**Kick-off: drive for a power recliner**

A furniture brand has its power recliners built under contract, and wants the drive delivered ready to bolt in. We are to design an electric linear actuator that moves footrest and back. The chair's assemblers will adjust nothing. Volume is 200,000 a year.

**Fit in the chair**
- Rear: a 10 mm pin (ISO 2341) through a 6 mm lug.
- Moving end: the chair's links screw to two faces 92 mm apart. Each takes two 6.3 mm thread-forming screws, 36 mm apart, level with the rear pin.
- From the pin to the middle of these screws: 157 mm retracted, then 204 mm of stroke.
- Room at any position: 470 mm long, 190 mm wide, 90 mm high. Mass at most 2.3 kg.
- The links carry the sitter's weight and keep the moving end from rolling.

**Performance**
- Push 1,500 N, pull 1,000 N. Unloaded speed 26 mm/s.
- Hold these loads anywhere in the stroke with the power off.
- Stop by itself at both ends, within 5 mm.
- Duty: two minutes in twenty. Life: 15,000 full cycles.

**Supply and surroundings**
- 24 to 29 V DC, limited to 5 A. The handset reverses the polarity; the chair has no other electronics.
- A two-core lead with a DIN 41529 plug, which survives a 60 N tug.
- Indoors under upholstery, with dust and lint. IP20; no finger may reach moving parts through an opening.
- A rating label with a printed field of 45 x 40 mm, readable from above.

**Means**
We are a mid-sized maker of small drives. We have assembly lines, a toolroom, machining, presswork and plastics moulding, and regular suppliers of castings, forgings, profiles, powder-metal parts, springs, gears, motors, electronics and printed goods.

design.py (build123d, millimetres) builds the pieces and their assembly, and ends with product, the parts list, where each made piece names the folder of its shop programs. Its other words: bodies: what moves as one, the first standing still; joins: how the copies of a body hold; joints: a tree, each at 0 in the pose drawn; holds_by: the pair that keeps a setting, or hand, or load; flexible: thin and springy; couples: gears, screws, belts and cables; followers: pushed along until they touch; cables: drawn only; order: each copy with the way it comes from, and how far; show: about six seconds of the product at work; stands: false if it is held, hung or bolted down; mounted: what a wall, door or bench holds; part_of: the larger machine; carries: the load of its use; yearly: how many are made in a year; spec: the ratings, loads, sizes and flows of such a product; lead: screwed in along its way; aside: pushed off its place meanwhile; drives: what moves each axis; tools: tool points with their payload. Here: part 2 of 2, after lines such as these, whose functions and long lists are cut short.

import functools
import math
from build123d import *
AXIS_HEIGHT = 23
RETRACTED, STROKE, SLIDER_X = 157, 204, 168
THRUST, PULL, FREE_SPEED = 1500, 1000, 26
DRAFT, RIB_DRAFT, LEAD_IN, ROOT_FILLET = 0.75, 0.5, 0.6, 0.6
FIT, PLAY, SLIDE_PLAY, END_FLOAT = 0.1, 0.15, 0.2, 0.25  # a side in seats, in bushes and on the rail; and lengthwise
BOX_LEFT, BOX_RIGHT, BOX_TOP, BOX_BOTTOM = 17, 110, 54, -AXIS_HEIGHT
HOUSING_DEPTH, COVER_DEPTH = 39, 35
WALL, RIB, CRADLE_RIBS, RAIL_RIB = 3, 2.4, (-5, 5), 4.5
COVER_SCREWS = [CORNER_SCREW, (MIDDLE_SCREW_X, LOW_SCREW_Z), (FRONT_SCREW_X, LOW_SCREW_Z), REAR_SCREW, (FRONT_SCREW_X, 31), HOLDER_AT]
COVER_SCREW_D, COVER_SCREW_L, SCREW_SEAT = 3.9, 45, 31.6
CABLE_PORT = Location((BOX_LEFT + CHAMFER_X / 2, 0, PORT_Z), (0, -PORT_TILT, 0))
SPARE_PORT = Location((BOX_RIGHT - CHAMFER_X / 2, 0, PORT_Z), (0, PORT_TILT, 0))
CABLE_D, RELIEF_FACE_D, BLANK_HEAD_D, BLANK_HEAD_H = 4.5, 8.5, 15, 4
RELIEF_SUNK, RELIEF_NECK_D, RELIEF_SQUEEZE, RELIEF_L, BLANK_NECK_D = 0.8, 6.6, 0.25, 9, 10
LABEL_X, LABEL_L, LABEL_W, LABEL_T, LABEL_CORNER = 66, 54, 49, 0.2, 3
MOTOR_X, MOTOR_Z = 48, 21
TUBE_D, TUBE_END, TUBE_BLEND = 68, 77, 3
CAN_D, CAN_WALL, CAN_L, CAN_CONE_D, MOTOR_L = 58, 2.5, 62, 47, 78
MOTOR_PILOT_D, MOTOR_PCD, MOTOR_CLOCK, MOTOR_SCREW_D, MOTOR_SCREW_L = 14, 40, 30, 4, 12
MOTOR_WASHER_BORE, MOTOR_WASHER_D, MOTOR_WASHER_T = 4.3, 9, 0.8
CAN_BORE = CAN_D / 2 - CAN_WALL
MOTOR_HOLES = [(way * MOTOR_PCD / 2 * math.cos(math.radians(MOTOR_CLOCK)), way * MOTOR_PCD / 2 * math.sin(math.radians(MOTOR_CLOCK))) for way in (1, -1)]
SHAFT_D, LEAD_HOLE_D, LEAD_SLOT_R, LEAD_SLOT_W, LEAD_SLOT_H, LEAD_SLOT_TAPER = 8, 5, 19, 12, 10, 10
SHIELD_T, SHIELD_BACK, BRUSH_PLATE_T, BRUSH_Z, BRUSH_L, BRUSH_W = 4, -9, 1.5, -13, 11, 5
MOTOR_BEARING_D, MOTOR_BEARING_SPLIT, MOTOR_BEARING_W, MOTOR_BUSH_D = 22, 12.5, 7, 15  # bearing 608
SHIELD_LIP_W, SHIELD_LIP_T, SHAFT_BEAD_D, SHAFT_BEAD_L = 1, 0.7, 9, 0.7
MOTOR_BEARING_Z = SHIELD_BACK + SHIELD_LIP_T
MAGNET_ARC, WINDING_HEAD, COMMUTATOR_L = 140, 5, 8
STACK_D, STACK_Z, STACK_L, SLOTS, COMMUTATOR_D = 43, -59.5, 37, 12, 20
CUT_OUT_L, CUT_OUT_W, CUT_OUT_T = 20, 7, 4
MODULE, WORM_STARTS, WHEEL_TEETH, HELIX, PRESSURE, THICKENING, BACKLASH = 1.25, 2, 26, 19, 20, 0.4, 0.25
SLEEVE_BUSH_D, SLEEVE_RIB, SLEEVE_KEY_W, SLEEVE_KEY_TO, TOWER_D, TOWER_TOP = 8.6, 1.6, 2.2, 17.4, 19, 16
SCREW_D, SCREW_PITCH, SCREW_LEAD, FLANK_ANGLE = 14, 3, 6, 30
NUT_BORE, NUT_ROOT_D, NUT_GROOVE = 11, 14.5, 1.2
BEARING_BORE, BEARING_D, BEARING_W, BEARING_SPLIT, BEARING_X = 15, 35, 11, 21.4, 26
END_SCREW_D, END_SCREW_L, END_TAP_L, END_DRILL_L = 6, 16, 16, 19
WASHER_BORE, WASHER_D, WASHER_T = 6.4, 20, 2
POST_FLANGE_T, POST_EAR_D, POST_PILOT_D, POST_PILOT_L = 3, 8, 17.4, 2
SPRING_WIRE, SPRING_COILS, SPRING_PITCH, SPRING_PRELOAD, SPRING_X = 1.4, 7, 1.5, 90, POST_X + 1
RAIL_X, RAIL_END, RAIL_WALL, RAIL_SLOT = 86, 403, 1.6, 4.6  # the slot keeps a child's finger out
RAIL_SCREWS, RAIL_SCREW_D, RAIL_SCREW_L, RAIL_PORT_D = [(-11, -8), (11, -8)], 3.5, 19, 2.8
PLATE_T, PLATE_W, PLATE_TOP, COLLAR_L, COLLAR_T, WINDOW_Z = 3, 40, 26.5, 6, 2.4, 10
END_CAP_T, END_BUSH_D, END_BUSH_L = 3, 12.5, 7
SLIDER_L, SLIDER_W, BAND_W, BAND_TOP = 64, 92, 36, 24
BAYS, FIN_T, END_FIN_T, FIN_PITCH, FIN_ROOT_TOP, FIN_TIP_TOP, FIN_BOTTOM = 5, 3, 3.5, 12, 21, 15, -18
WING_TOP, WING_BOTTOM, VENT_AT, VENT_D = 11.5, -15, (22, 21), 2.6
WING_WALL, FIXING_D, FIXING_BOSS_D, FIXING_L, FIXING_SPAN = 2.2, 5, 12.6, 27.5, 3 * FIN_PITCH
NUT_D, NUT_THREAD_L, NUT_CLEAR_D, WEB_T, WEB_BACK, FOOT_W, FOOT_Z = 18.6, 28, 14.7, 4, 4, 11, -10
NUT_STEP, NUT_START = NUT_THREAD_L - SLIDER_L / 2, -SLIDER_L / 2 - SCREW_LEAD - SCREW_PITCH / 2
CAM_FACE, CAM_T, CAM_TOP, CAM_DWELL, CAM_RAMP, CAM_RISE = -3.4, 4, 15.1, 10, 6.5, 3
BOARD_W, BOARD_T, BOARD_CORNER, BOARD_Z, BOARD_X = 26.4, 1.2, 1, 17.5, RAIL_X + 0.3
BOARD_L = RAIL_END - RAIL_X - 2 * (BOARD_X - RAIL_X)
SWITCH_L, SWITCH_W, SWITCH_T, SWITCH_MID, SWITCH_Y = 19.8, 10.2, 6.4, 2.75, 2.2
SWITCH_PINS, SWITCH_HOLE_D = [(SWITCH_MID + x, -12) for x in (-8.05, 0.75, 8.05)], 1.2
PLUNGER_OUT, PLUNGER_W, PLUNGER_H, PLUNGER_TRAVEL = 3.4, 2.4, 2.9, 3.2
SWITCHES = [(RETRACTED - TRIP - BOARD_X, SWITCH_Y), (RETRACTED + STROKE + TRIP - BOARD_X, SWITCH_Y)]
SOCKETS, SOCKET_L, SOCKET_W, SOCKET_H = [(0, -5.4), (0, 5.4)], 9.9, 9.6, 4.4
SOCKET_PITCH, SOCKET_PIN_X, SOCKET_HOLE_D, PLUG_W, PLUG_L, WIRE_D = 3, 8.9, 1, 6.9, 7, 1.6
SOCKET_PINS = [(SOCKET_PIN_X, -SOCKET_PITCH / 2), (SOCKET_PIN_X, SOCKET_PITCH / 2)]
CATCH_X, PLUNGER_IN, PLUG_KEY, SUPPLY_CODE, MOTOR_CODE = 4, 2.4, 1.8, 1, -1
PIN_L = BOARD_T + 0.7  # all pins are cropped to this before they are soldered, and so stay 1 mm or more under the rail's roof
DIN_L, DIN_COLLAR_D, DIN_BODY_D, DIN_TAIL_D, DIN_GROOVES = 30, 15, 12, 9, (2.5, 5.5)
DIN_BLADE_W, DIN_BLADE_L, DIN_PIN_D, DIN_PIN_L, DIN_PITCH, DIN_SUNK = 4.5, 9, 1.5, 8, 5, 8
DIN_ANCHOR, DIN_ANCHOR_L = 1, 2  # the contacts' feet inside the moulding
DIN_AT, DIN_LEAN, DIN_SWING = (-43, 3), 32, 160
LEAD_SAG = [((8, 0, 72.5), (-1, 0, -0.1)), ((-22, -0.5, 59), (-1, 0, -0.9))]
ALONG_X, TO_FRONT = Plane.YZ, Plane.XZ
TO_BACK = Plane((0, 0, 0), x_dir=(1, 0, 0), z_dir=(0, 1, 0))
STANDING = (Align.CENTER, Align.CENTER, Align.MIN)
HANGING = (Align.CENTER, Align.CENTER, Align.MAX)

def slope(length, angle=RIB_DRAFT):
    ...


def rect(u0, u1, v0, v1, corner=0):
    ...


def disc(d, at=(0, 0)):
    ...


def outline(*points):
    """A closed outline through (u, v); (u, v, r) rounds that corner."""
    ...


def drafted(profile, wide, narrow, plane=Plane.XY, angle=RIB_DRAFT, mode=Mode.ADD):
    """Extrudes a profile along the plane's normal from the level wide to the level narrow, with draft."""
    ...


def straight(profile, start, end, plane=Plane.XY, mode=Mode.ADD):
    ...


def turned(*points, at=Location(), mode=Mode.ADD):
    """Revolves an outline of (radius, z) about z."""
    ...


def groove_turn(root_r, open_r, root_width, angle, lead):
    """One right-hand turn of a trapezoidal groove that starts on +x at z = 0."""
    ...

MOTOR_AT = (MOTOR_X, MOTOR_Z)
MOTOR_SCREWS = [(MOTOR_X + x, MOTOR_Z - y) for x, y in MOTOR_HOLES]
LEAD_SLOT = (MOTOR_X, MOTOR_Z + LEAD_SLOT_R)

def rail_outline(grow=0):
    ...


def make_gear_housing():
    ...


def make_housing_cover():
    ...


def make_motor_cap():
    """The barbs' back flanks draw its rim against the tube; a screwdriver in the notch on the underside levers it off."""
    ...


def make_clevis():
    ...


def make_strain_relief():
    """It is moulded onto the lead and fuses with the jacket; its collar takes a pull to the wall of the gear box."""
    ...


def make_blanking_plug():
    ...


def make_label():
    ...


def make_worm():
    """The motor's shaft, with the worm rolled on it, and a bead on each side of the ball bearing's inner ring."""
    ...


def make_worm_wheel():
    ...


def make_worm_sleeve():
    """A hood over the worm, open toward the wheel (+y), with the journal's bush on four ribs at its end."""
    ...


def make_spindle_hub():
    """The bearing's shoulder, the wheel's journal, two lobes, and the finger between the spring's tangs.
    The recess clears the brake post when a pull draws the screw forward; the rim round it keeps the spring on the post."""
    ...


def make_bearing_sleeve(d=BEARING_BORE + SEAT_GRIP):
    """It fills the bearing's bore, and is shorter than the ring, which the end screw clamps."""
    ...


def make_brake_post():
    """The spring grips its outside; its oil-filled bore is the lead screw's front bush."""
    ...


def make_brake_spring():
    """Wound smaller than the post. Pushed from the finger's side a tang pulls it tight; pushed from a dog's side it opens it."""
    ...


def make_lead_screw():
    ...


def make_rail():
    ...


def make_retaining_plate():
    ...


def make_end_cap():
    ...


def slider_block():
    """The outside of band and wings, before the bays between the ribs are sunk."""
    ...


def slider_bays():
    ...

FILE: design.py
def slider_tunnel():
    """The rail's way through the +x half, round the nut, its web and foot, and the switch cam.
    The web stops short of the slider's end, out of a finger's reach."""
    half = SLIDER_L / 2
    with BuildPart() as tunnel:
        drafted(rail_outline(SLIDE_PLAY + slope(half)), half, 0, ALONG_X)
        drafted(rail_outline(SLIDE_PLAY + slope(half) + LEAD_IN), half, half - LEAD_IN - 0.1, ALONG_X, 45)
        drafted(disc(NUT_D), 0, half, ALONG_X, mode=Mode.SUBTRACT)
        for width, low in ((WEB_T, WING_BOTTOM), (FOOT_W, FOOT_Z)):
            drafted(rect(-width / 2, width / 2, low, -NUT_D / 4), 0, half - WEB_BACK, ALONG_X, mode=Mode.SUBTRACT)
        for x, drop in ((0, 0), (CAM_DWELL, 0), (CAM_DWELL + CAM_RAMP, CAM_RISE)):
            with BuildSketch(ALONG_X.offset(x)):
                add(rect(CAM_FACE - CAM_T + slope(x), CAM_FACE - drop - slope(x), NUT_D / 4, CAM_TOP - slope(x)))
        loft(ruled=True, mode=Mode.SUBTRACT)
    return tunnel.part


def flank_cores():
    """In the +y wing: two bosses on ribs for the 6.3 mm forming screws of the chair's links, and two rows of pockets."""
    tip, band, r, web = SLIDER_W / 2, BAND_W / 2, FIXING_D / 2, WING_WALL / 2
    fixings = [(-FIXING_SPAN / 2, 0), (FIXING_SPAN / 2, 0)]
    with BuildPart() as cores:
        for x0, x1 in slider_bays():
            for low, high in ((WING_BOTTOM + WING_WALL, -web), (web, WING_TOP - WING_WALL)):
                drafted(rect(x0 - 0.4, x1 + 0.4, low, high, 0.6), -tip, -band, TO_FRONT)
        for at in fixings:
            drafted(disc(FIXING_BOSS_D, at), -band, -tip, TO_FRONT, mode=Mode.SUBTRACT)
            turned((0, 0), (r + 0.7, 0), (r + 0.12, -0.6), (r - 0.12, -FIXING_L), (0, -FIXING_L), at=Pos(at[0], tip, 0) * TO_BACK.location)
    return cores.part


def nut_core(start, end, d):
    with BuildPart() as core:
        turned((0, start), (d / 2 + slope(abs(end - start)), start), (d / 2, end), (0, end), at=ALONG_X.location * Rot(0, 0, 90))
    return core.part


def slider_skin():
    band, tip = BAND_W / 2, SLIDER_W / 2 + 2
    with BuildPart() as skin:
        add(slider_block())
        for x0, x1 in slider_bays():
            for side in (-1, 1):
                drafted(rect(x0, x1, side * band, side * tip), FIN_ROOT_TOP, WING_TOP, mode=Mode.SUBTRACT)
            drafted(rect(x0, x1, -tip, tip), FIN_BOTTOM, WING_BOTTOM, mode=Mode.SUBTRACT)
        x, y = VENT_AT
        for side in (-1, 1):
            drafted(disc(VENT_D, (x, side * y)), WING_TOP, WING_TOP - WING_WALL - 1, mode=Mode.SUBTRACT)
    return skin.part


def slider_blank():
    """As moulded, with the nut's bore still plain."""
    tunnel, cores = slider_tunnel(), flank_cores()
    with BuildPart() as blank:
        add(slider_skin())
        add([tunnel, tunnel.mirror(Plane.YZ), cores, cores.mirror(Plane.XZ)], mode=Mode.SUBTRACT)
        add([nut_core(SLIDER_L / 2, NUT_STEP, NUT_CLEAR_D), nut_core(-SLIDER_L / 2, NUT_STEP, NUT_BORE)], mode=Mode.SUBTRACT)
    return blank.part


def make_slider():
    groove = groove_turn(NUT_ROOT_D / 2, NUT_BORE / 2 - 0.2, NUT_GROOVE, FLANK_ANGLE, SCREW_LEAD).moved(ALONG_X.location)
    with BuildPart() as slider:
        add(slider_blank())
        with Locations(*[(NUT_START + x, 0, 0) for x in range(0, NUT_THREAD_L + SCREW_LEAD + SCREW_PITCH, SCREW_PITCH)]):
            add(groove, mode=Mode.SUBTRACT)
    return slider.part


# ---- Switch board and its bought parts, which stand on z = 0


def make_switch_board():
    with BuildPart() as board:
        extrude(rect(0, BOARD_L, -BOARD_W / 2, BOARD_W / 2, BOARD_CORNER), amount=BOARD_T)
        for places, pins, d in ((SWITCHES, SWITCH_PINS, SWITCH_HOLE_D), (SOCKETS, SOCKET_PINS, SOCKET_HOLE_D)):
            with Locations(*places), Locations(*pins):
                Cylinder(d / 2, BOARD_T, align=STANDING, mode=Mode.SUBTRACT)
    return board.part


def make_limit_switch():
    with BuildPart() as switch:
        extrude(rect(SWITCH_MID - SWITCH_L / 2, SWITCH_MID + SWITCH_L / 2, -SWITCH_W, 0, 0.6), amount=SWITCH_T)
        with Locations((SWITCH_MID, 2.9 - SWITCH_W, 0)), GridLocations(9.5, 0, 2, 1):
            Cylinder(1.2, SWITCH_T, align=STANDING, mode=Mode.SUBTRACT)
        with Locations((0, 0, SWITCH_T / 2)):
            Box(PLUNGER_W + 0.1, 2 * (PLUNGER_IN + PLUNGER_TRAVEL), PLUNGER_H + 0.1, mode=Mode.SUBTRACT)
        for x, y in SWITCH_PINS:
            straight(rect(x - 0.45, x + 0.45, y - 0.25, -SWITCH_W), SWITCH_T / 2 - 0.25, SWITCH_T / 2 + 0.25)
            straight(rect(x - 0.45, x + 0.45, y - 0.25, y + 0.25), -PIN_L, SWITCH_T / 2)
    return switch.part


def make_switch_plunger():
    half = PLUNGER_W / 2
    with BuildPart() as plunger:
        nose = outline((-half, -PLUNGER_IN), (half, -PLUNGER_IN), (half, PLUNGER_OUT, half - 0.05), (-half, PLUNGER_OUT, half - 0.05))
        straight(nose, (SWITCH_T - PLUNGER_H) / 2, (SWITCH_T + PLUNGER_H) / 2)
    return plunger.part


def plug_nose(play, code):
    """Keyed by one cut corner, on the left for the supply and on the right for the motor, so that neither plug enters the other's socket."""
    half, low, high = code * (PLUG_W / 2 - play), 0.7 + play, SOCKET_H - 0.7 - play
    return outline((-half, low), (half - code * PLUG_KEY, low), (half, low + PLUG_KEY), (half, high), (-half, high))


def make_board_socket(code=SUPPLY_CODE):
    with BuildPart() as socket:
        extrude(rect(0, SOCKET_L, -SOCKET_W / 2, SOCKET_W / 2), amount=SOCKET_H)
        straight(plug_nose(0, code), 0, PLUG_L, ALONG_X, Mode.SUBTRACT)
        straight(outline((CATCH_X - 2.5, SOCKET_H), (CATCH_X, SOCKET_H), (CATCH_X, SOCKET_H + 0.7), (CATCH_X - 0.6, SOCKET_H + 0.7)), -1, 1, TO_FRONT)
        with Locations(*SOCKET_PINS):
            Box(0.64, 0.64, PIN_L, align=HANGING)
    return socket.part


def make_wire_plug(code=SUPPLY_CODE):
    h, barb = SOCKET_H, CATCH_X + 0.05
    latch = outline((-PLUG_L, h), (1.5 - PLUG_L, h), (1.5 - PLUG_L, h + 0.8), (barb, h + 0.8), (barb, h + 0.2), (barb + 0.5, h + 0.2),
                    (barb + 1.7, h + 0.9), (barb + 1.7, h + 1.6), (-PLUG_L, h + 1.6))
    with BuildPart() as plug:
        straight(rect(-PLUG_W / 2, PLUG_W / 2, 0, h), -PLUG_L, 0, ALONG_X)
        straight(plug_nose(0.05, code), 0, PLUG_L - 0.2, ALONG_X)
        straight(latch, -1.5, 1.5, TO_FRONT)
        for _, y in SOCKET_PINS:
            straight(disc(WIRE_D + 0.3, (y, h / 2)), -PLUG_L, -2, ALONG_X, Mode.SUBTRACT)
    return plug.part


# ---- The plug on the lead; z runs from the cable to the pins


def make_din_plug():
    tail, body, collar = DIN_TAIL_D / 2, DIN_BODY_D / 2, DIN_COLLAR_D / 2
    with BuildPart() as plug:
        turned((0, 6), (CABLE_D / 2, 6), (CABLE_D / 2, 0), (tail - 0.2, 0, 0.8), (tail + 0.1, 8), (body - 0.4, 9.5), (body, 20), (collar, 20.5, 0.6),
               (collar, DIN_L - 3, 0.8), (body, DIN_L - 3), (body - 0.2, DIN_L, 0.6), (0, DIN_L))
        with Locations(*[(0, 0, z) for z in DIN_GROOVES]):
            Torus(tail + 0.2, 0.7, mode=Mode.SUBTRACT)
        add([make_din_blade(), make_din_pin()], mode=Mode.SUBTRACT)
    return plug.part


def make_din_blade():
    foot, low, high = DIN_L - DIN_SUNK, (-DIN_PITCH - DIN_PIN_D) / 2, (DIN_PIN_D - DIN_PITCH) / 2
    with BuildPart() as blade:
        for half, end in ((DIN_BLADE_W / 2, DIN_L + DIN_BLADE_L), (DIN_BLADE_W / 2 + DIN_ANCHOR, foot + DIN_ANCHOR_L)):
            straight(rect(-half, half, low, high), foot, end)
        chamfer(blade.edges().filter_by(Axis.Y).group_by(Axis.Z)[-1], 0.8)
    return blade.part


def make_din_pin():
    foot = DIN_L - DIN_SUNK
    with BuildPart() as pin:
        for d, end in ((DIN_PIN_D, DIN_L + DIN_PIN_L), (DIN_PIN_D + 2 * DIN_ANCHOR, foot + DIN_ANCHOR_L)):
            straight(disc(d, (0, DIN_PITCH / 2)), foot, end)
        fillet(pin.edges().sort_by(Axis.Z)[-1], 0.5)
    return pin.part


# ---- The bought motor; its face is z = 0, and its shaft points to +z


def make_motor_can():
    """Its wall is the yoke that carries the flux from magnet to magnet."""
    r, w, boss, cone = CAN_D / 2, CAN_WALL, MOTOR_BUSH_D / 2 + CAN_WALL, CAN_CONE_D / 2
    step = MOTOR_BEARING_W - MOTOR_L
    knee = cone + CAN_L + step
    with BuildPart() as can:
        turned((r, 0), (r, -CAN_L, 4), (cone, -CAN_L, 1), (knee, step, 2), (boss, step, 1), (boss, -MOTOR_L, 2), (0, -MOTOR_L), (0, w - MOTOR_L),
               (boss - w, w - MOTOR_L), (boss - w, w + step, 2), (knee - 1, w + step), (cone - 1, w - CAN_L, 2), (CAN_BORE, w - CAN_L, 4 - w), (CAN_BORE, 0))
    return can.part


def make_motor_shield():
    """The ball bearing's outer ring lies between a shoulder and a rolled-over lip, which take the worm's thrust in pull and in push."""
    pilot, hole, seat, shoulder = MOTOR_PILOT_D / 2 - 0.02, SHAFT_BEAD_D / 2 + 0.5, MOTOR_BEARING_D / 2, MOTOR_BEARING_Z + MOTOR_BEARING_W
    lip = seat - SHIELD_LIP_W
    with BuildPart() as shield:
        turned((hole, WALL), (pilot - 0.5, WALL), (pilot, WALL - 0.5), (pilot, 0), (CAN_BORE, 0), (CAN_BORE, -SHIELD_T), (seat + 2.5, -SHIELD_T),
               (seat + 2.5, SHIELD_BACK), (lip, SHIELD_BACK), (lip, MOTOR_BEARING_Z), (seat, MOTOR_BEARING_Z),
               (seat, shoulder), (seat - 4, shoulder), (seat - 4, -1), (hole, -1))
        with Locations(*MOTOR_HOLES):
            Cylinder(4.5, -SHIELD_BACK, align=HANGING)
            Cylinder(MOTOR_SCREW_D / 2, -SHIELD_BACK, align=HANGING, mode=Mode.SUBTRACT)
        wide, high = LEAD_SLOT_W / 2 - PLAY, LEAD_SLOT_H / 2 - PLAY  # the key that clocks the motor; the leads come out through it
        drafted(rect(-wide, wide, -LEAD_SLOT_R - high, high - LEAD_SLOT_R, 2), 0, WALL - 0.5, angle=LEAD_SLOT_TAPER)
        straight(disc(LEAD_HOLE_D, (0, -LEAD_SLOT_R)), -SHIELD_T, WALL, mode=Mode.SUBTRACT)
    return shield.part


def make_ring(bore, outside, width):
    with BuildPart() as ring:
        Cylinder(outside / 2, width, align=STANDING)
        Cylinder(bore / 2, width, align=STANDING, mode=Mode.SUBTRACT)
    return ring.part


def make_motor_magnet():
    with BuildPart() as magnet:
        revolve(rect(STACK_D / 2 + 0.6, CAN_BORE, STACK_Z + 1.5, STACK_Z + STACK_L + 2).moved(Plane.XZ.location), Axis.Z, MAGNET_ARC)
    return magnet.part


def make_brush_plate():
    inner, half = COMMUTATOR_D / 2 + 1, BRUSH_W / 2
    with BuildPart() as plate:
        add(make_ring(2 * inner, 2 * CAN_BORE, BRUSH_PLATE_T).moved(Pos(0, 0, SHIELD_BACK - BRUSH_PLATE_T)))
        with PolarLocations(0, 2):
            straight(rect(-half - 1.2, half + 1.2, inner, inner + BRUSH_L + 2), BRUSH_Z - half - 1.2, SHIELD_BACK - 1)
            straight(rect(-half, half, 0, inner + BRUSH_L), BRUSH_Z - half, BRUSH_Z + half, mode=Mode.SUBTRACT)
    return plate.part


def make_motor_brush():
    half = BRUSH_W / 2
    with BuildPart() as brush:
        straight(rect(-half, half, 0, COMMUTATOR_D / 2 + 1 + BRUSH_L), BRUSH_Z - half, BRUSH_Z + half)
        straight(disc(COMMUTATOR_D + 0.1), BRUSH_Z - half, BRUSH_Z + half, mode=Mode.SUBTRACT)
    return brush.part


def make_motor_cut_out():
    top = SHIELD_BACK - BRUSH_PLATE_T
    with BuildPart() as cut_out:
        straight(rect(COMMUTATOR_D / 2 + 4, COMMUTATOR_D / 2 + 4 + CUT_OUT_W, -CUT_OUT_L / 2, CUT_OUT_L / 2, 1), top - CUT_OUT_T, top)
    return cut_out.part


def armature_slot():
    return outline((9, -1), (STACK_D / 2 - 2.5, -3.4), (STACK_D / 2 - 2.5, 3.4), (9, 1))


def make_armature():
    top = STACK_Z + STACK_L
    with BuildPart() as armature:
        add(make_ring(SHAFT_D, STACK_D, STACK_L).moved(Pos(0, 0, STACK_Z)))
        with PolarLocations(0, SLOTS):
            straight(armature_slot(), STACK_Z, top, mode=Mode.SUBTRACT)
            straight(rect(STACK_D / 2 - 3, STACK_D, -0.9, 0.9), STACK_Z, top, mode=Mode.SUBTRACT)
    return armature.part


def make_winding():
    top = STACK_Z + STACK_L
    with BuildPart() as winding:
        with PolarLocations(0, SLOTS):
            straight(armature_slot(), STACK_Z, top)
        for z, way in ((STACK_Z, -1), (top, 1)):
            turned((5, z), (STACK_D / 2 - 2, z), (17, z + WINDING_HEAD * way, 3), (5, z + WINDING_HEAD * way))
    return winding.part


# ---- Standard parts


def make_pan_screw(d, length, head_d, head_h, point):
    r, tip = d / 2, d / 2 - (0.4 * d if point > 1 else 0.45)
    with BuildPart() as screw:
        turned((0, -length), (tip, -length), (r, point - length), (r, 0), (head_d / 2, 0), (head_d / 2, head_h, 0.42 * head_h), (0, head_h))
        with PolarLocations(0, 2, 0, 180):
            drafted(rect(-0.55 * d, 0.55 * d, -0.12 * d, 0.12 * d), head_h, 0.3 * head_h, angle=5, mode=Mode.SUBTRACT)
    return screw.part


def make_end_screw():
    r = END_SCREW_D / 2
    with BuildPart() as screw:
        turned((0, -END_SCREW_L), (r - 0.6, -END_SCREW_L), (r, 0.6 - END_SCREW_L), (r, 0), (5.25, 0), (5.25, 0.5), (4.4, 2.2, 3), (2.4, 3.3), (0, 3.3))
        with BuildSketch(Plane.XY.offset(3.3)):
            RegularPolygon(2, 6, major_radius=False)
        extrude(amount=-2.4, mode=Mode.SUBTRACT)
    return screw.part


def along(x, y=0, z=0):
    """A place with its z along the rail."""
    return Pos(x, y, AXIS_HEIGHT + z) * ALONG_X.location


def across(at, y, plane=TO_BACK):
    """A place with its z along the motor."""
    return Pos(at[0], y, AXIS_HEIGHT + at[1]) * plane.location


ON_AXIS = Pos(0, 0, AXIS_HEIGHT)
FLIP = Rot(180, 0, 0)
MOTOR = across(MOTOR_AT, -HOUSING_DEPTH)
MESH = across(MOTOR_AT, 0)
FINGER_DOWN = Rot(0, 0, -90)  # turned so, the brake leaves room for the two plugs to go in
BOARD = Pos(BOARD_X, 0, AXIS_HEIGHT + BOARD_Z) * FLIP
ON_BOARD = BOARD * Pos(0, 0, BOARD_T)
DIN_TURN = Rot(0, 0, DIN_SWING) * Rot(0, 180 - DIN_LEAN, 0)
DIN_HEIGHT = (DIN_L + DIN_BLADE_L) * math.cos(math.radians(DIN_LEAN)) + 1.45 * math.sin(math.radians(DIN_LEAN))
DIN = Pos(*DIN_AT, DIN_HEIGHT) * DIN_TURN

if __name__ == "__main__":
    magnet, brush, switch, plunger = make_motor_magnet(), make_motor_brush(), make_limit_switch(), make_switch_plunger()
    cover_screw = make_pan_screw(COVER_SCREW_D, COVER_SCREW_L, 7.4, 3.2, 3.1)
    rail_screw = make_pan_screw(RAIL_SCREW_D, RAIL_SCREW_L, 6.6, 2.9, 2.8)
    motor_screw = make_pan_screw(MOTOR_SCREW_D, MOTOR_SCREW_L, 8, 3.1, 0.5)
    motor_washer = make_ring(MOTOR_WASHER_BORE, MOTOR_WASHER_D, MOTOR_WASHER_T)
    assembly = Compound(children=[
        ON_AXIS * make_gear_housing(),  # Gear housing-1
        ON_AXIS * make_housing_cover(),  # Housing cover-1
        across(MOTOR_AT, -TUBE_END, TO_FRONT) * make_motor_cap(),  # Motor cap-1
        ON_AXIS * make_clevis(),  # Clevis-1
        ON_AXIS * CABLE_PORT * make_strain_relief(),  # Strain relief-1
        ON_AXIS * SPARE_PORT * make_blanking_plug(),  # Blanking plug-1
        Pos(LABEL_X, 0, AXIS_HEIGHT + BOX_TOP) * make_label(),  # Label-1
        *[across(at, SCREW_SEAT) * cover_screw for at in COVER_SCREWS],  # Cover screw
        MOTOR * make_motor_can(),  # Motor can-1
        MOTOR * make_motor_shield(),  # Motor shield-1
        *[MOTOR * Rot(0, 0, angle) * magnet for angle in (90 - MAGNET_ARC / 2, 270 - MAGNET_ARC / 2)],  # Motor magnet
        MOTOR * make_brush_plate(),  # Brush plate-1
        *[MOTOR * Rot(0, 0, angle) * brush for angle in (0, 180)],  # Motor brush
        MOTOR * make_motor_cut_out(),  # Motor cut-out-1
        MOTOR * Pos(0, 0, MOTOR_BEARING_Z) * make_ring(MOTOR_BEARING_SPLIT + 0.1, MOTOR_BEARING_D, MOTOR_BEARING_W),  # Motor bearing outer-1
        MOTOR * Pos(0, 0, MOTOR_BEARING_Z) * make_ring(SHAFT_D, MOTOR_BEARING_SPLIT, MOTOR_BEARING_W),  # Motor bearing inner-1
        MOTOR * Pos(0, 0, CAN_WALL - MOTOR_L) * make_ring(SHAFT_D + 0.05, MOTOR_BUSH_D, MOTOR_BEARING_W),  # Motor bush-1
        MOTOR * make_armature(),  # Armature-1
        MOTOR * make_winding(),  # Winding-1
        MOTOR * Pos(0, 0, STACK_Z + STACK_L + WINDING_HEAD) * make_ring(SHAFT_D, COMMUTATOR_D, COMMUTATOR_L),  # Commutator-1
        *[across(at, WALL - HOUSING_DEPTH) * motor_washer for at in MOTOR_SCREWS],  # Motor washer
        *[across(at, WALL - HOUSING_DEPTH + MOTOR_WASHER_T) * motor_screw for at in MOTOR_SCREWS],  # Motor screw
        MESH * Rot(0, 0, 90) * make_worm(),  # Worm-1
        MESH * make_worm_sleeve(),  # Worm sleeve-1
        along(MOTOR_X) * FINGER_DOWN * make_worm_wheel(),  # Worm wheel-1
        along(0) * FINGER_DOWN * make_spindle_hub(),  # Spindle hub-1
        along(0) * FINGER_DOWN * make_bearing_sleeve(),  # Bearing sleeve-1
        along(SPRING_X) * FINGER_DOWN * make_brake_spring(),  # Brake spring-1
        along(0) * make_brake_post(),  # Brake post-1
        along(0) * Rot(0, 0, 180) * make_lead_screw(),  # Lead screw-1
        along(BEARING_X) * make_ring(BEARING_BORE, BEARING_SPLIT, BEARING_W),  # Bearing inner-1
        along(BEARING_X) * make_ring(BEARING_SPLIT + 0.1, BEARING_D, BEARING_W),  # Bearing outer-1
        along(BEARING_X - WASHER_T) * make_ring(WASHER_BORE, WASHER_D, WASHER_T),  # End washer-1
        along(BEARING_X - WASHER_T) * FLIP * make_end_screw(),  # End screw-1
        Pos(RAIL_X, 0, AXIS_HEIGHT) * make_rail(),  # Rail-1
        Pos(RAIL_X, 0, AXIS_HEIGHT) * make_retaining_plate(),  # Retaining plate-1
        Pos(RAIL_END, 0, AXIS_HEIGHT) * make_end_cap(),  # End cap-1
        *[along(RAIL_X - PLATE_T - POST_FLANGE_T, *at) * FLIP * rail_screw for at in RAIL_SCREWS],  # Rail screw
        *[along(RAIL_END + END_CAP_T, *at) * rail_screw for at in RAIL_SCREWS],  # Rail screw
        Pos(SLIDER_X, 0, AXIS_HEIGHT) * make_slider(),  # Slider-1
        BOARD * make_switch_board(),  # Switch board-1
        *[ON_BOARD * Pos(*at) * switch for at in SWITCHES],  # Limit switch
        *[ON_BOARD * Pos(*at) * plunger for at in SWITCHES],  # Switch plunger
        ON_BOARD * Pos(*SOCKETS[0]) * make_board_socket(),  # Board socket-1
        ON_BOARD * Pos(*SOCKETS[0]) * make_wire_plug(),  # Wire plug-1
        ON_BOARD * Pos(*SOCKETS[1]) * make_board_socket(MOTOR_CODE),  # Motor socket-1
        ON_BOARD * Pos(*SOCKETS[1]) * make_wire_plug(MOTOR_CODE),  # Motor plug-1
        DIN * make_din_plug(),  # DIN plug-1
        DIN * make_din_blade(),  # DIN blade-1
        DIN * make_din_pin(),  # DIN pin-1
    ])


def copies(name, count):
    return [f"{name}-{k + 1}" for k in range(count)]


def made(folder, material, finish):
    return {"folder": folder, "material": material, "finish": finish}


def bought(name, material, finish, grams, **more):
    return {"bought": name, "material": material, "finish": finish, "grams": grams, **more}


def point(x, y=0, z=0):
    return [x, y, AXIS_HEIGHT + z]


def through(place, at=(0, 0, 0), way=(0, 0, 1)):
    """A point of a cable's way, given in the frame of a piece."""
    start = (place * Pos(*at)).position
    return ["frame", list(start), list(((place * Pos(Vector(at) + Vector(way))).position - start).normalized())]


def wire(colour, socket, side, *route):
    """A core from its plug on the board, up behind the retaining plate, and on along the route."""
    plug = ON_BOARD * Pos(*SOCKETS[socket]) * Pos(0, side * SOCKET_PITCH / 2, SOCKET_H / 2)
    return {"d": WIRE_D, "finish": f"{colour} plastic", "through": [
        through(plug, (-3, 0, 0), (-1, 0, 0)), through(plug, (-PLUG_L, 0, 0), (-1, 0, 0)), through(plug, (-PLUG_L - 7, 0, -8), (0, 0, -1)), *route]}


def supply_core(colour, side):
    y = -side * (WIRE_D / 2 + 0.1)
    return wire(colour, 0, side, through(ON_AXIS, (MOTOR_X + 8, 4 - side * 1.2, MOTOR_Z + TOWER_D / 2 + 2.5), (-1, -0.15, 0.1)),
                through(ON_AXIS, (MOTOR_X - 6, y, MOTOR_Z + TOWER_D / 2 + 3), (-1, 0, 0.1)), through(ON_AXIS * CABLE_PORT, (0, y, -RELIEF_L - 1)))


def motor_lead(colour, side):
    hole = (LEAD_SLOT[0] + side * (WIRE_D / 2 + 0.2), LEAD_SLOT[1])
    return wire(colour, 1, side, through(ON_AXIS, (MOTOR_X + 14, -15 + side, LEAD_SLOT[1] - 6 + side), (-1, -0.9, 0.5)),
                through(across(hole, 7 - HOUSING_DEPTH), way=(0, 0, -1)), through(across(hole, -HOUSING_DEPTH - SHIELD_T + 0.5), way=(0, 0, -1)))


GF_NYLON, ACETAL, SINTERED, BLACK, WHITE = "PA6-GF30", "acetal (POM)", "sintered steel", "#262628 plastic", "#f4f4f2 plastic"
DC_MOTOR = ("brushed permanent-magnet DC motor 58 mm with rolled worm shaft and self-resetting thermal cut-out 120 C, "
            "24 V 75 W, 3450 rpm free, 0.24 Nm at 3000 rpm and 4 A")
MICRO_SWITCH = "subminiature micro switch, changeover, 10 A, long-overtravel plunger (trips at 1.2 of 3.2 mm), angled pins, cropped"
LEAD = "lead 2 x 0.5 mm2 with moulded two-pin plug DIN 41529, 5 A"
STATOR = ["Motor can-1", "Motor shield-1", *copies("Motor magnet", 2), "Brush plate-1", *copies("Motor brush", 2), "Motor cut-out-1",
          "Motor bearing outer-1", "Motor bush-1"]
ROTOR = ["Armature-1", "Winding-1", "Commutator-1", "Motor bearing inner-1", "Worm-1"]
X, Y, Z, BACK, FRONT = [1, 0, 0], [0, 1, 0], [0, 0, 1], [-1, 0, 0], [0, -1, 0]
STROKE_RANGE = [RETRACTED - SLIDER_X, RETRACTED + STROKE - SLIDER_X]
SWITCH_JOINTS = ["inner switch", "outer switch"]

# Supply: one rail of 24 to 29 V DC, 4 A at full load, limited to 5 A, from the chair's adapter through its handset, which reverses it.
# Lead and supply cores (0.5 mm2) -> socket J1 -> fuse, 5 A slow, for shorts only -> outer and inner limit switch in series, each
# bridged by a 5 A 100 V diode, the diodes opposed -> socket J2 -> motor leads -> thermal cut-out -> brushes, and back by the second core.
# The cut-out on the brush plate ends a stall, or a run beyond the duty of 2 minutes in 20. A suppressor diode and a capacitor across J2
# take the winding's kick. A tripped switch puts the motor on a 4.7 ohm resistor: 5 A at most, and the slider stops within 3 mm.
# The brake is a wrap spring and takes no current. There is no encoder; releasing the handset's button cuts the drive.
product = {
    "name": "Track actuator for a power recliner, 157-204",
    "yearly": 200000,
    "pieces": {
        "Gear housing": made("gear_housing", GF_NYLON, BLACK),
        "Housing cover": made("housing_cover", GF_NYLON, BLACK),
        "Motor cap": made("motor_cap", "PP", BLACK),
        "Clevis": made("clevis", GF_NYLON, BLACK),
        "Strain relief": made("strain_relief", "TPE", "black plastic"),
        "Blanking plug": made("blanking_plug", "PP", BLACK),
        "Label": made("label", "PET", "white plastic"),
        "Worm sleeve": made("worm_sleeve", ACETAL, "black plastic"),
        "Spindle hub": made("spindle_hub", SINTERED, "steel"),
        "Bearing sleeve": made("bearing_sleeve", SINTERED, "steel"),
        "Brake post": made("brake_post", SINTERED, "steel"),
        "Brake spring": {**made("brake_spring", "spring steel", "blackened steel"), "flexible": True},
        "Worm wheel": made("worm_wheel", ACETAL, WHITE),
        "Lead screw": made("lead_screw", "free-cutting steel 11SMnPb30", "steel"),
        "Rail": made("rail", "aluminium 6063-T6", "aluminium"),
        "Retaining plate": made("retaining_plate", ACETAL, WHITE),
        "End cap": made("end_cap", GF_NYLON, BLACK),
        "Slider": made("slider", ACETAL, WHITE),
        "Switch board": made("switch_board", "FR4", "green plastic"),
        "Motor can": bought(DC_MOTOR, "steel", "zinc steel", 264),
        "Motor shield": bought(DC_MOTOR, "zinc", "zinc steel", 61, threads=[
            {"male": False, "d": MOTOR_SCREW_D, "pitch": 0.7, "from": [*at, 0], "to": [*at, SHIELD_BACK]} for at in MOTOR_HOLES]),
        "Motor magnet": bought(DC_MOTOR, "ferrite", "dark grey paint", 48),
        "Brush plate": bought(DC_MOTOR, "PA6-GF30", "#7a4a22 plastic", 5),
        "Motor brush": bought(DC_MOTOR, "carbon", "black plastic", 1),
        "Motor cut-out": bought(DC_MOTOR, "steel", "nickel", 2),
        "Motor bearing outer": bought(DC_MOTOR, "steel", "steel", 8),
        "Motor bearing inner": bought(DC_MOTOR, "steel", "steel", 4),
        "Motor bush": bought(DC_MOTOR, "sintered bronze", "bronze", 6),
        "Armature": bought(DC_MOTOR, "steel", "steel", 228),
        "Worm": bought(DC_MOTOR, "steel", "steel", 51),
        "Winding": bought(DC_MOTOR, "copper", "copper", 116),
        "Commutator": bought(DC_MOTOR, "copper", "copper", 12),
        "Bearing inner": {"bought": "BEARING 6202"},
        "Bearing outer": {"bought": "BEARING 6202"},
        "End washer": bought(f"large washer {WASHER_BORE} x {WASHER_D} x {WASHER_T}", "steel", "zinc steel", 4.4),
        "End screw": {"bought": f"ISO7380 M{END_SCREW_D}x{END_SCREW_L}"},
        "Cover screw": {"bought": f"TAPPING {COVER_SCREW_D}x{COVER_SCREW_L}"},
        "Rail screw": {"bought": f"TAPPING {RAIL_SCREW_D}x{RAIL_SCREW_L}"},
        "Motor screw": {"bought": f"ISO7045 M{MOTOR_SCREW_D}x{MOTOR_SCREW_L}"},
        "Motor washer": {"bought": f"ISO7089 M{MOTOR_SCREW_D}"},
        "Limit switch": bought(MICRO_SWITCH, "PBT", "black plastic", 1.7),
        "Switch plunger": bought(MICRO_SWITCH, "PBT", "red plastic", 0.1),
        "Board socket": bought("two-pin header, key A, 3 mm pitch, angled pins, cropped, 5 A", "PA6", "white plastic", 0.6),
        "Wire plug": bought("two-pin latching plug, key A, 3 mm pitch, crimped, 5 A", "PA6", "white plastic", 0.6),
        "Motor socket": bought("two-pin header, key B, 3 mm pitch, angled pins, cropped, 5 A", "PA6", "black plastic", 0.6),
        "Motor plug": bought("two-pin latching plug, key B, 3 mm pitch, crimped, 5 A", "PA6", "black plastic", 0.6),
        "DIN plug": bought(LEAD, "PVC", "black plastic", 5),
        "DIN blade": bought(LEAD, "brass", "nickel", 1),
        "DIN pin": bought(LEAD, "brass", "nickel", 0.3),
    },
    "bodies": {
        "frame": ["Gear housing-1"],
        "slider": ["Slider-1"],
        "spindle": ["Lead screw-1", "Spindle hub-1", "Worm wheel-1", "Brake spring-1", "Bearing sleeve-1", "Bearing inner-1", "End washer-1", "End screw-1"],
        "rotor": ROTOR,
        **{name: [plunger] for name, plunger in zip(SWITCH_JOINTS, copies("Switch plunger", 2))},
    },
    "joins": [
        ["Bearing inner-1", "Bearing sleeve-1", "press"],
        ["End screw-1", "Lead screw-1", "glue"],  # thread locker; the screw clamps hub and bearing, and the flat carries the torque
        *[[screw, "Motor shield-1", "glue"] for screw in copies("Motor screw", 2)],  # thread locker
        ["Motor cap-1", "Gear housing-1", "snap"],
        ["Label-1", "Gear housing-1", "glue"],
        *[[part, "Switch board-1", "solder"] for part in [*copies("Limit switch", 2), "Board socket-1", "Motor socket-1"]],
        ["Wire plug-1", "Board socket-1", "snap"],
        ["Motor plug-1", "Motor socket-1", "snap"],
    ],
    "joints": [
        # The switches end the stroke. The housing's face and the end cap, 15 and 8.5 further on, stop it only if one fails.
        {"name": "stroke", "type": "slide", "on": "frame", "moves": "slider", "at": point(SLIDER_X), "axis": X, "range": STROKE_RANGE},
        {"name": "lead screw", "type": "hinge", "on": "frame", "moves": "spindle", "at": point(BEARING_X + BEARING_W / 2), "axis": X,
         "holds_by": ["Brake spring-1", "Brake post-1"]},
        {"name": "motor", "type": "hinge", "on": "frame", "moves": "rotor", "at": point(MOTOR_X, -HOUSING_DEPTH, MOTOR_Z), "axis": Y},
        *[{"name": name, "type": "slide", "on": "frame", "moves": name, "at": list((ON_BOARD * Pos(*at, SWITCH_T / 2)).position), "axis": Y,
           "range": [0, PLUNGER_TRAVEL]} for name, at in zip(SWITCH_JOINTS, SWITCHES)],
    ],

    "couples": [
        {"follows": "lead screw", "drive": "stroke", "ratio": -360 / SCREW_LEAD, "between": ["Lead screw-1", "Slider-1"], "starts": SCREW_LEAD // SCREW_PITCH},
        {"follows": "motor", "drive": "lead screw", "ratio": WHEEL_TEETH / WORM_STARTS, "between": ["Worm-1", "Worm wheel-1"], "starts": WORM_STARTS},
    ],
    "followers": [{"joint": name, "between": [plunger, "Slider-1"], "toward": -1} for name, plunger in zip(SWITCH_JOINTS, copies("Switch plunger", 2))],
    # With one friction for nut and worm, 40 N of rail drag and 0.14 Nm of spring and bearings, 1,500 N ask
    #   at 0.06 (running):  2.2 Nm of the wheel, 0.21 Nm of the motor, 3.5 A, 23 mm/s; the spring holds 1.7 Nm against the load's 0.84
    #   at 0.08:            2.4 Nm of the wheel, 0.24 Nm of the motor, 4.0 A; the supply's 5 A give the peak
    #   at 0.10 (starting): 2.7 Nm of the wheel, 0.28 Nm of the motor, 4.6 A.
    # Push or pull, the load pulls the spring tight and never reaches the worm; the wheel opens it, and it then slips at 0.13 Nm.
    # Worm, spring, nut and bushes run in grease, which is not drawn
    "drives": [{"joint": "stroke", "by": ["Motor can-1", "Armature-1"], "rated": THRUST, "peak": 1900, "speed": FREE_SPEED, "brake": True}],
    # The rated load is a thrust along the rail, not a weight across it
    "tools": [{"on": "Slider-1", "at": point(SLIDER_X), "payload_kg": THRUST / 10}],
    "cables": [
        {"d": CABLE_D, "finish": "black plastic", "through": [
            through(ON_AXIS * CABLE_PORT, (0, 0, -RELIEF_L - 1)), through(ON_AXIS * CABLE_PORT, (0, 0, 1)),
            *[through(Location(), at, way) for at, way in LEAD_SAG], through(DIN, (0, 0, -1)), through(DIN, (0, 0, 5.5))]},
        supply_core("red", 1), supply_core("blue", -1), motor_lead("white", 1), motor_lead("black", -1),
    ],
    "order": [
        {"group": "board", "steps": [
            {"put": ["Switch board-1"]},
            {"put": ["Limit switch-1", "Switch plunger-1"], "from": [0, 0, -1], "travel": 10},
            {"put": ["Limit switch-2", "Switch plunger-2"], "from": [0, 0, -1], "travel": 10},
            {"put": ["Board socket-1", "Motor socket-1"], "from": [0, 0, -1], "travel": 10}]},
        {"group": "bearing", "steps": [{"put": ["Bearing inner-1", "Bearing outer-1"]}, {"put": ["Bearing sleeve-1"], "from": BACK, "travel": 15}]},
        {"group": "track", "steps": [
            {"put": ["Rail-1"]},
            {"put": ["@board"], "from": BACK, "travel": 330},
            {"put": ["Slider-1"], "from": X, "travel": 275, "aside": {"Switch plunger-2": [0, SWITCH_Y + PLUNGER_OUT + CAM_FACE + 0.1, 0]}},
            {"put": ["Retaining plate-1"], "from": BACK, "travel": 20},
            {"put": ["Brake post-1"], "from": BACK, "travel": 10},
            {"put": ["Rail screw-1", "Rail screw-2"], "from": BACK, "travel": 45},
            {"put": ["Brake spring-1"], "from": BACK, "travel": 15},
            {"put": ["Lead screw-1"], "from": BACK, "travel": 348, "lead": SCREW_LEAD, "at": point(0)},
            {"put": ["Spindle hub-1"], "from": BACK, "travel": 45},
            {"put": ["Worm wheel-1"], "from": BACK, "travel": 45},
            {"put": ["@bearing"], "from": BACK, "travel": 15},
            {"put": ["End washer-1"], "from": BACK, "travel": 10},
            {"put": ["End screw-1"], "from": BACK, "travel": 20},
            {"put": ["End cap-1"], "from": X, "travel": 15},
            {"put": ["Rail screw-3", "Rail screw-4"], "from": X, "travel": 25},
            {"put": ["Clevis-1"], "from": BACK, "travel": 15}]},
        *[{"group": f"motor screw {k}", "steps": [{"put": [f"Motor screw-{k}"]}, {"put": [f"Motor washer-{k}"], "from": FRONT, "travel": 15}]} for k in (1, 2)],
        {"put": ["Gear housing-1"]},
        # The motor's plug goes through the floor's slot first, and the key on the motor's face follows it.
        {"put": STATOR + ROTOR, "from": FRONT, "travel": 115},
        *[{"put": [f"@motor screw {k}"], "from": Y, "travel": 70} for k in (1, 2)],
        # As the track is lowered, the wheel rolls along the worm into mesh.
        {"put": ["@track"], "from": Y, "travel": 60},
        {"put": ["Worm sleeve-1"], "from": Y, "travel": 60},
        *[{"put": [plug], "path": [[-10.4, 0, 0], [0, 30, 0]]} for plug in ("Motor plug-1", "Wire plug-1")],
        {"put": ["Strain relief-1", "Blanking plug-1"], "from": Y, "travel": 15},
        {"put": ["Housing cover-1"], "from": Y, "travel": 45},
        {"put": copies("Cover screw", len(COVER_SCREWS)), "from": Y, "travel": 55},
        {"put": ["Motor cap-1"], "from": FRONT, "travel": 45},
        {"put": ["Label-1"], "from": Z, "travel": 10},
        # The plug is moulded on the lead, and comes with it when the strain relief is seated
        {"put": ["DIN plug-1", "DIN blade-1", "DIN pin-1"], "from": Z, "travel": 30},
    ],
    "show": [
        {"move": {"stroke": STROKE_RANGE[1]}, "seconds": 3.5, "steady": True},
        {"move": {"stroke": STROKE_RANGE[0]}, "seconds": 3.5, "steady": True},
    ],
    "carries": [{"on": ["Slider-1"], "newtons": THRUST, "way": BACK}],
    "stands": False,
    "mounted": ["Clevis-1"],  # it swings on the chair's pin, and the chair's links hold the slider
    "part_of": "power recliner",
    "spec": {
        "grams": 1800,
        "volts": 24, "watts": 96, "ip": 20,
        "work": [{"drive": "stroke", "by": "motor", "out": "stroke", "travel": STROKE, "newtons": THRUST, "rated": THRUST}],
        "loads": [{"on": "Slider-1", "newtons": PULL, "way": X, "at": point(SLIDER_X)}],
    },
}
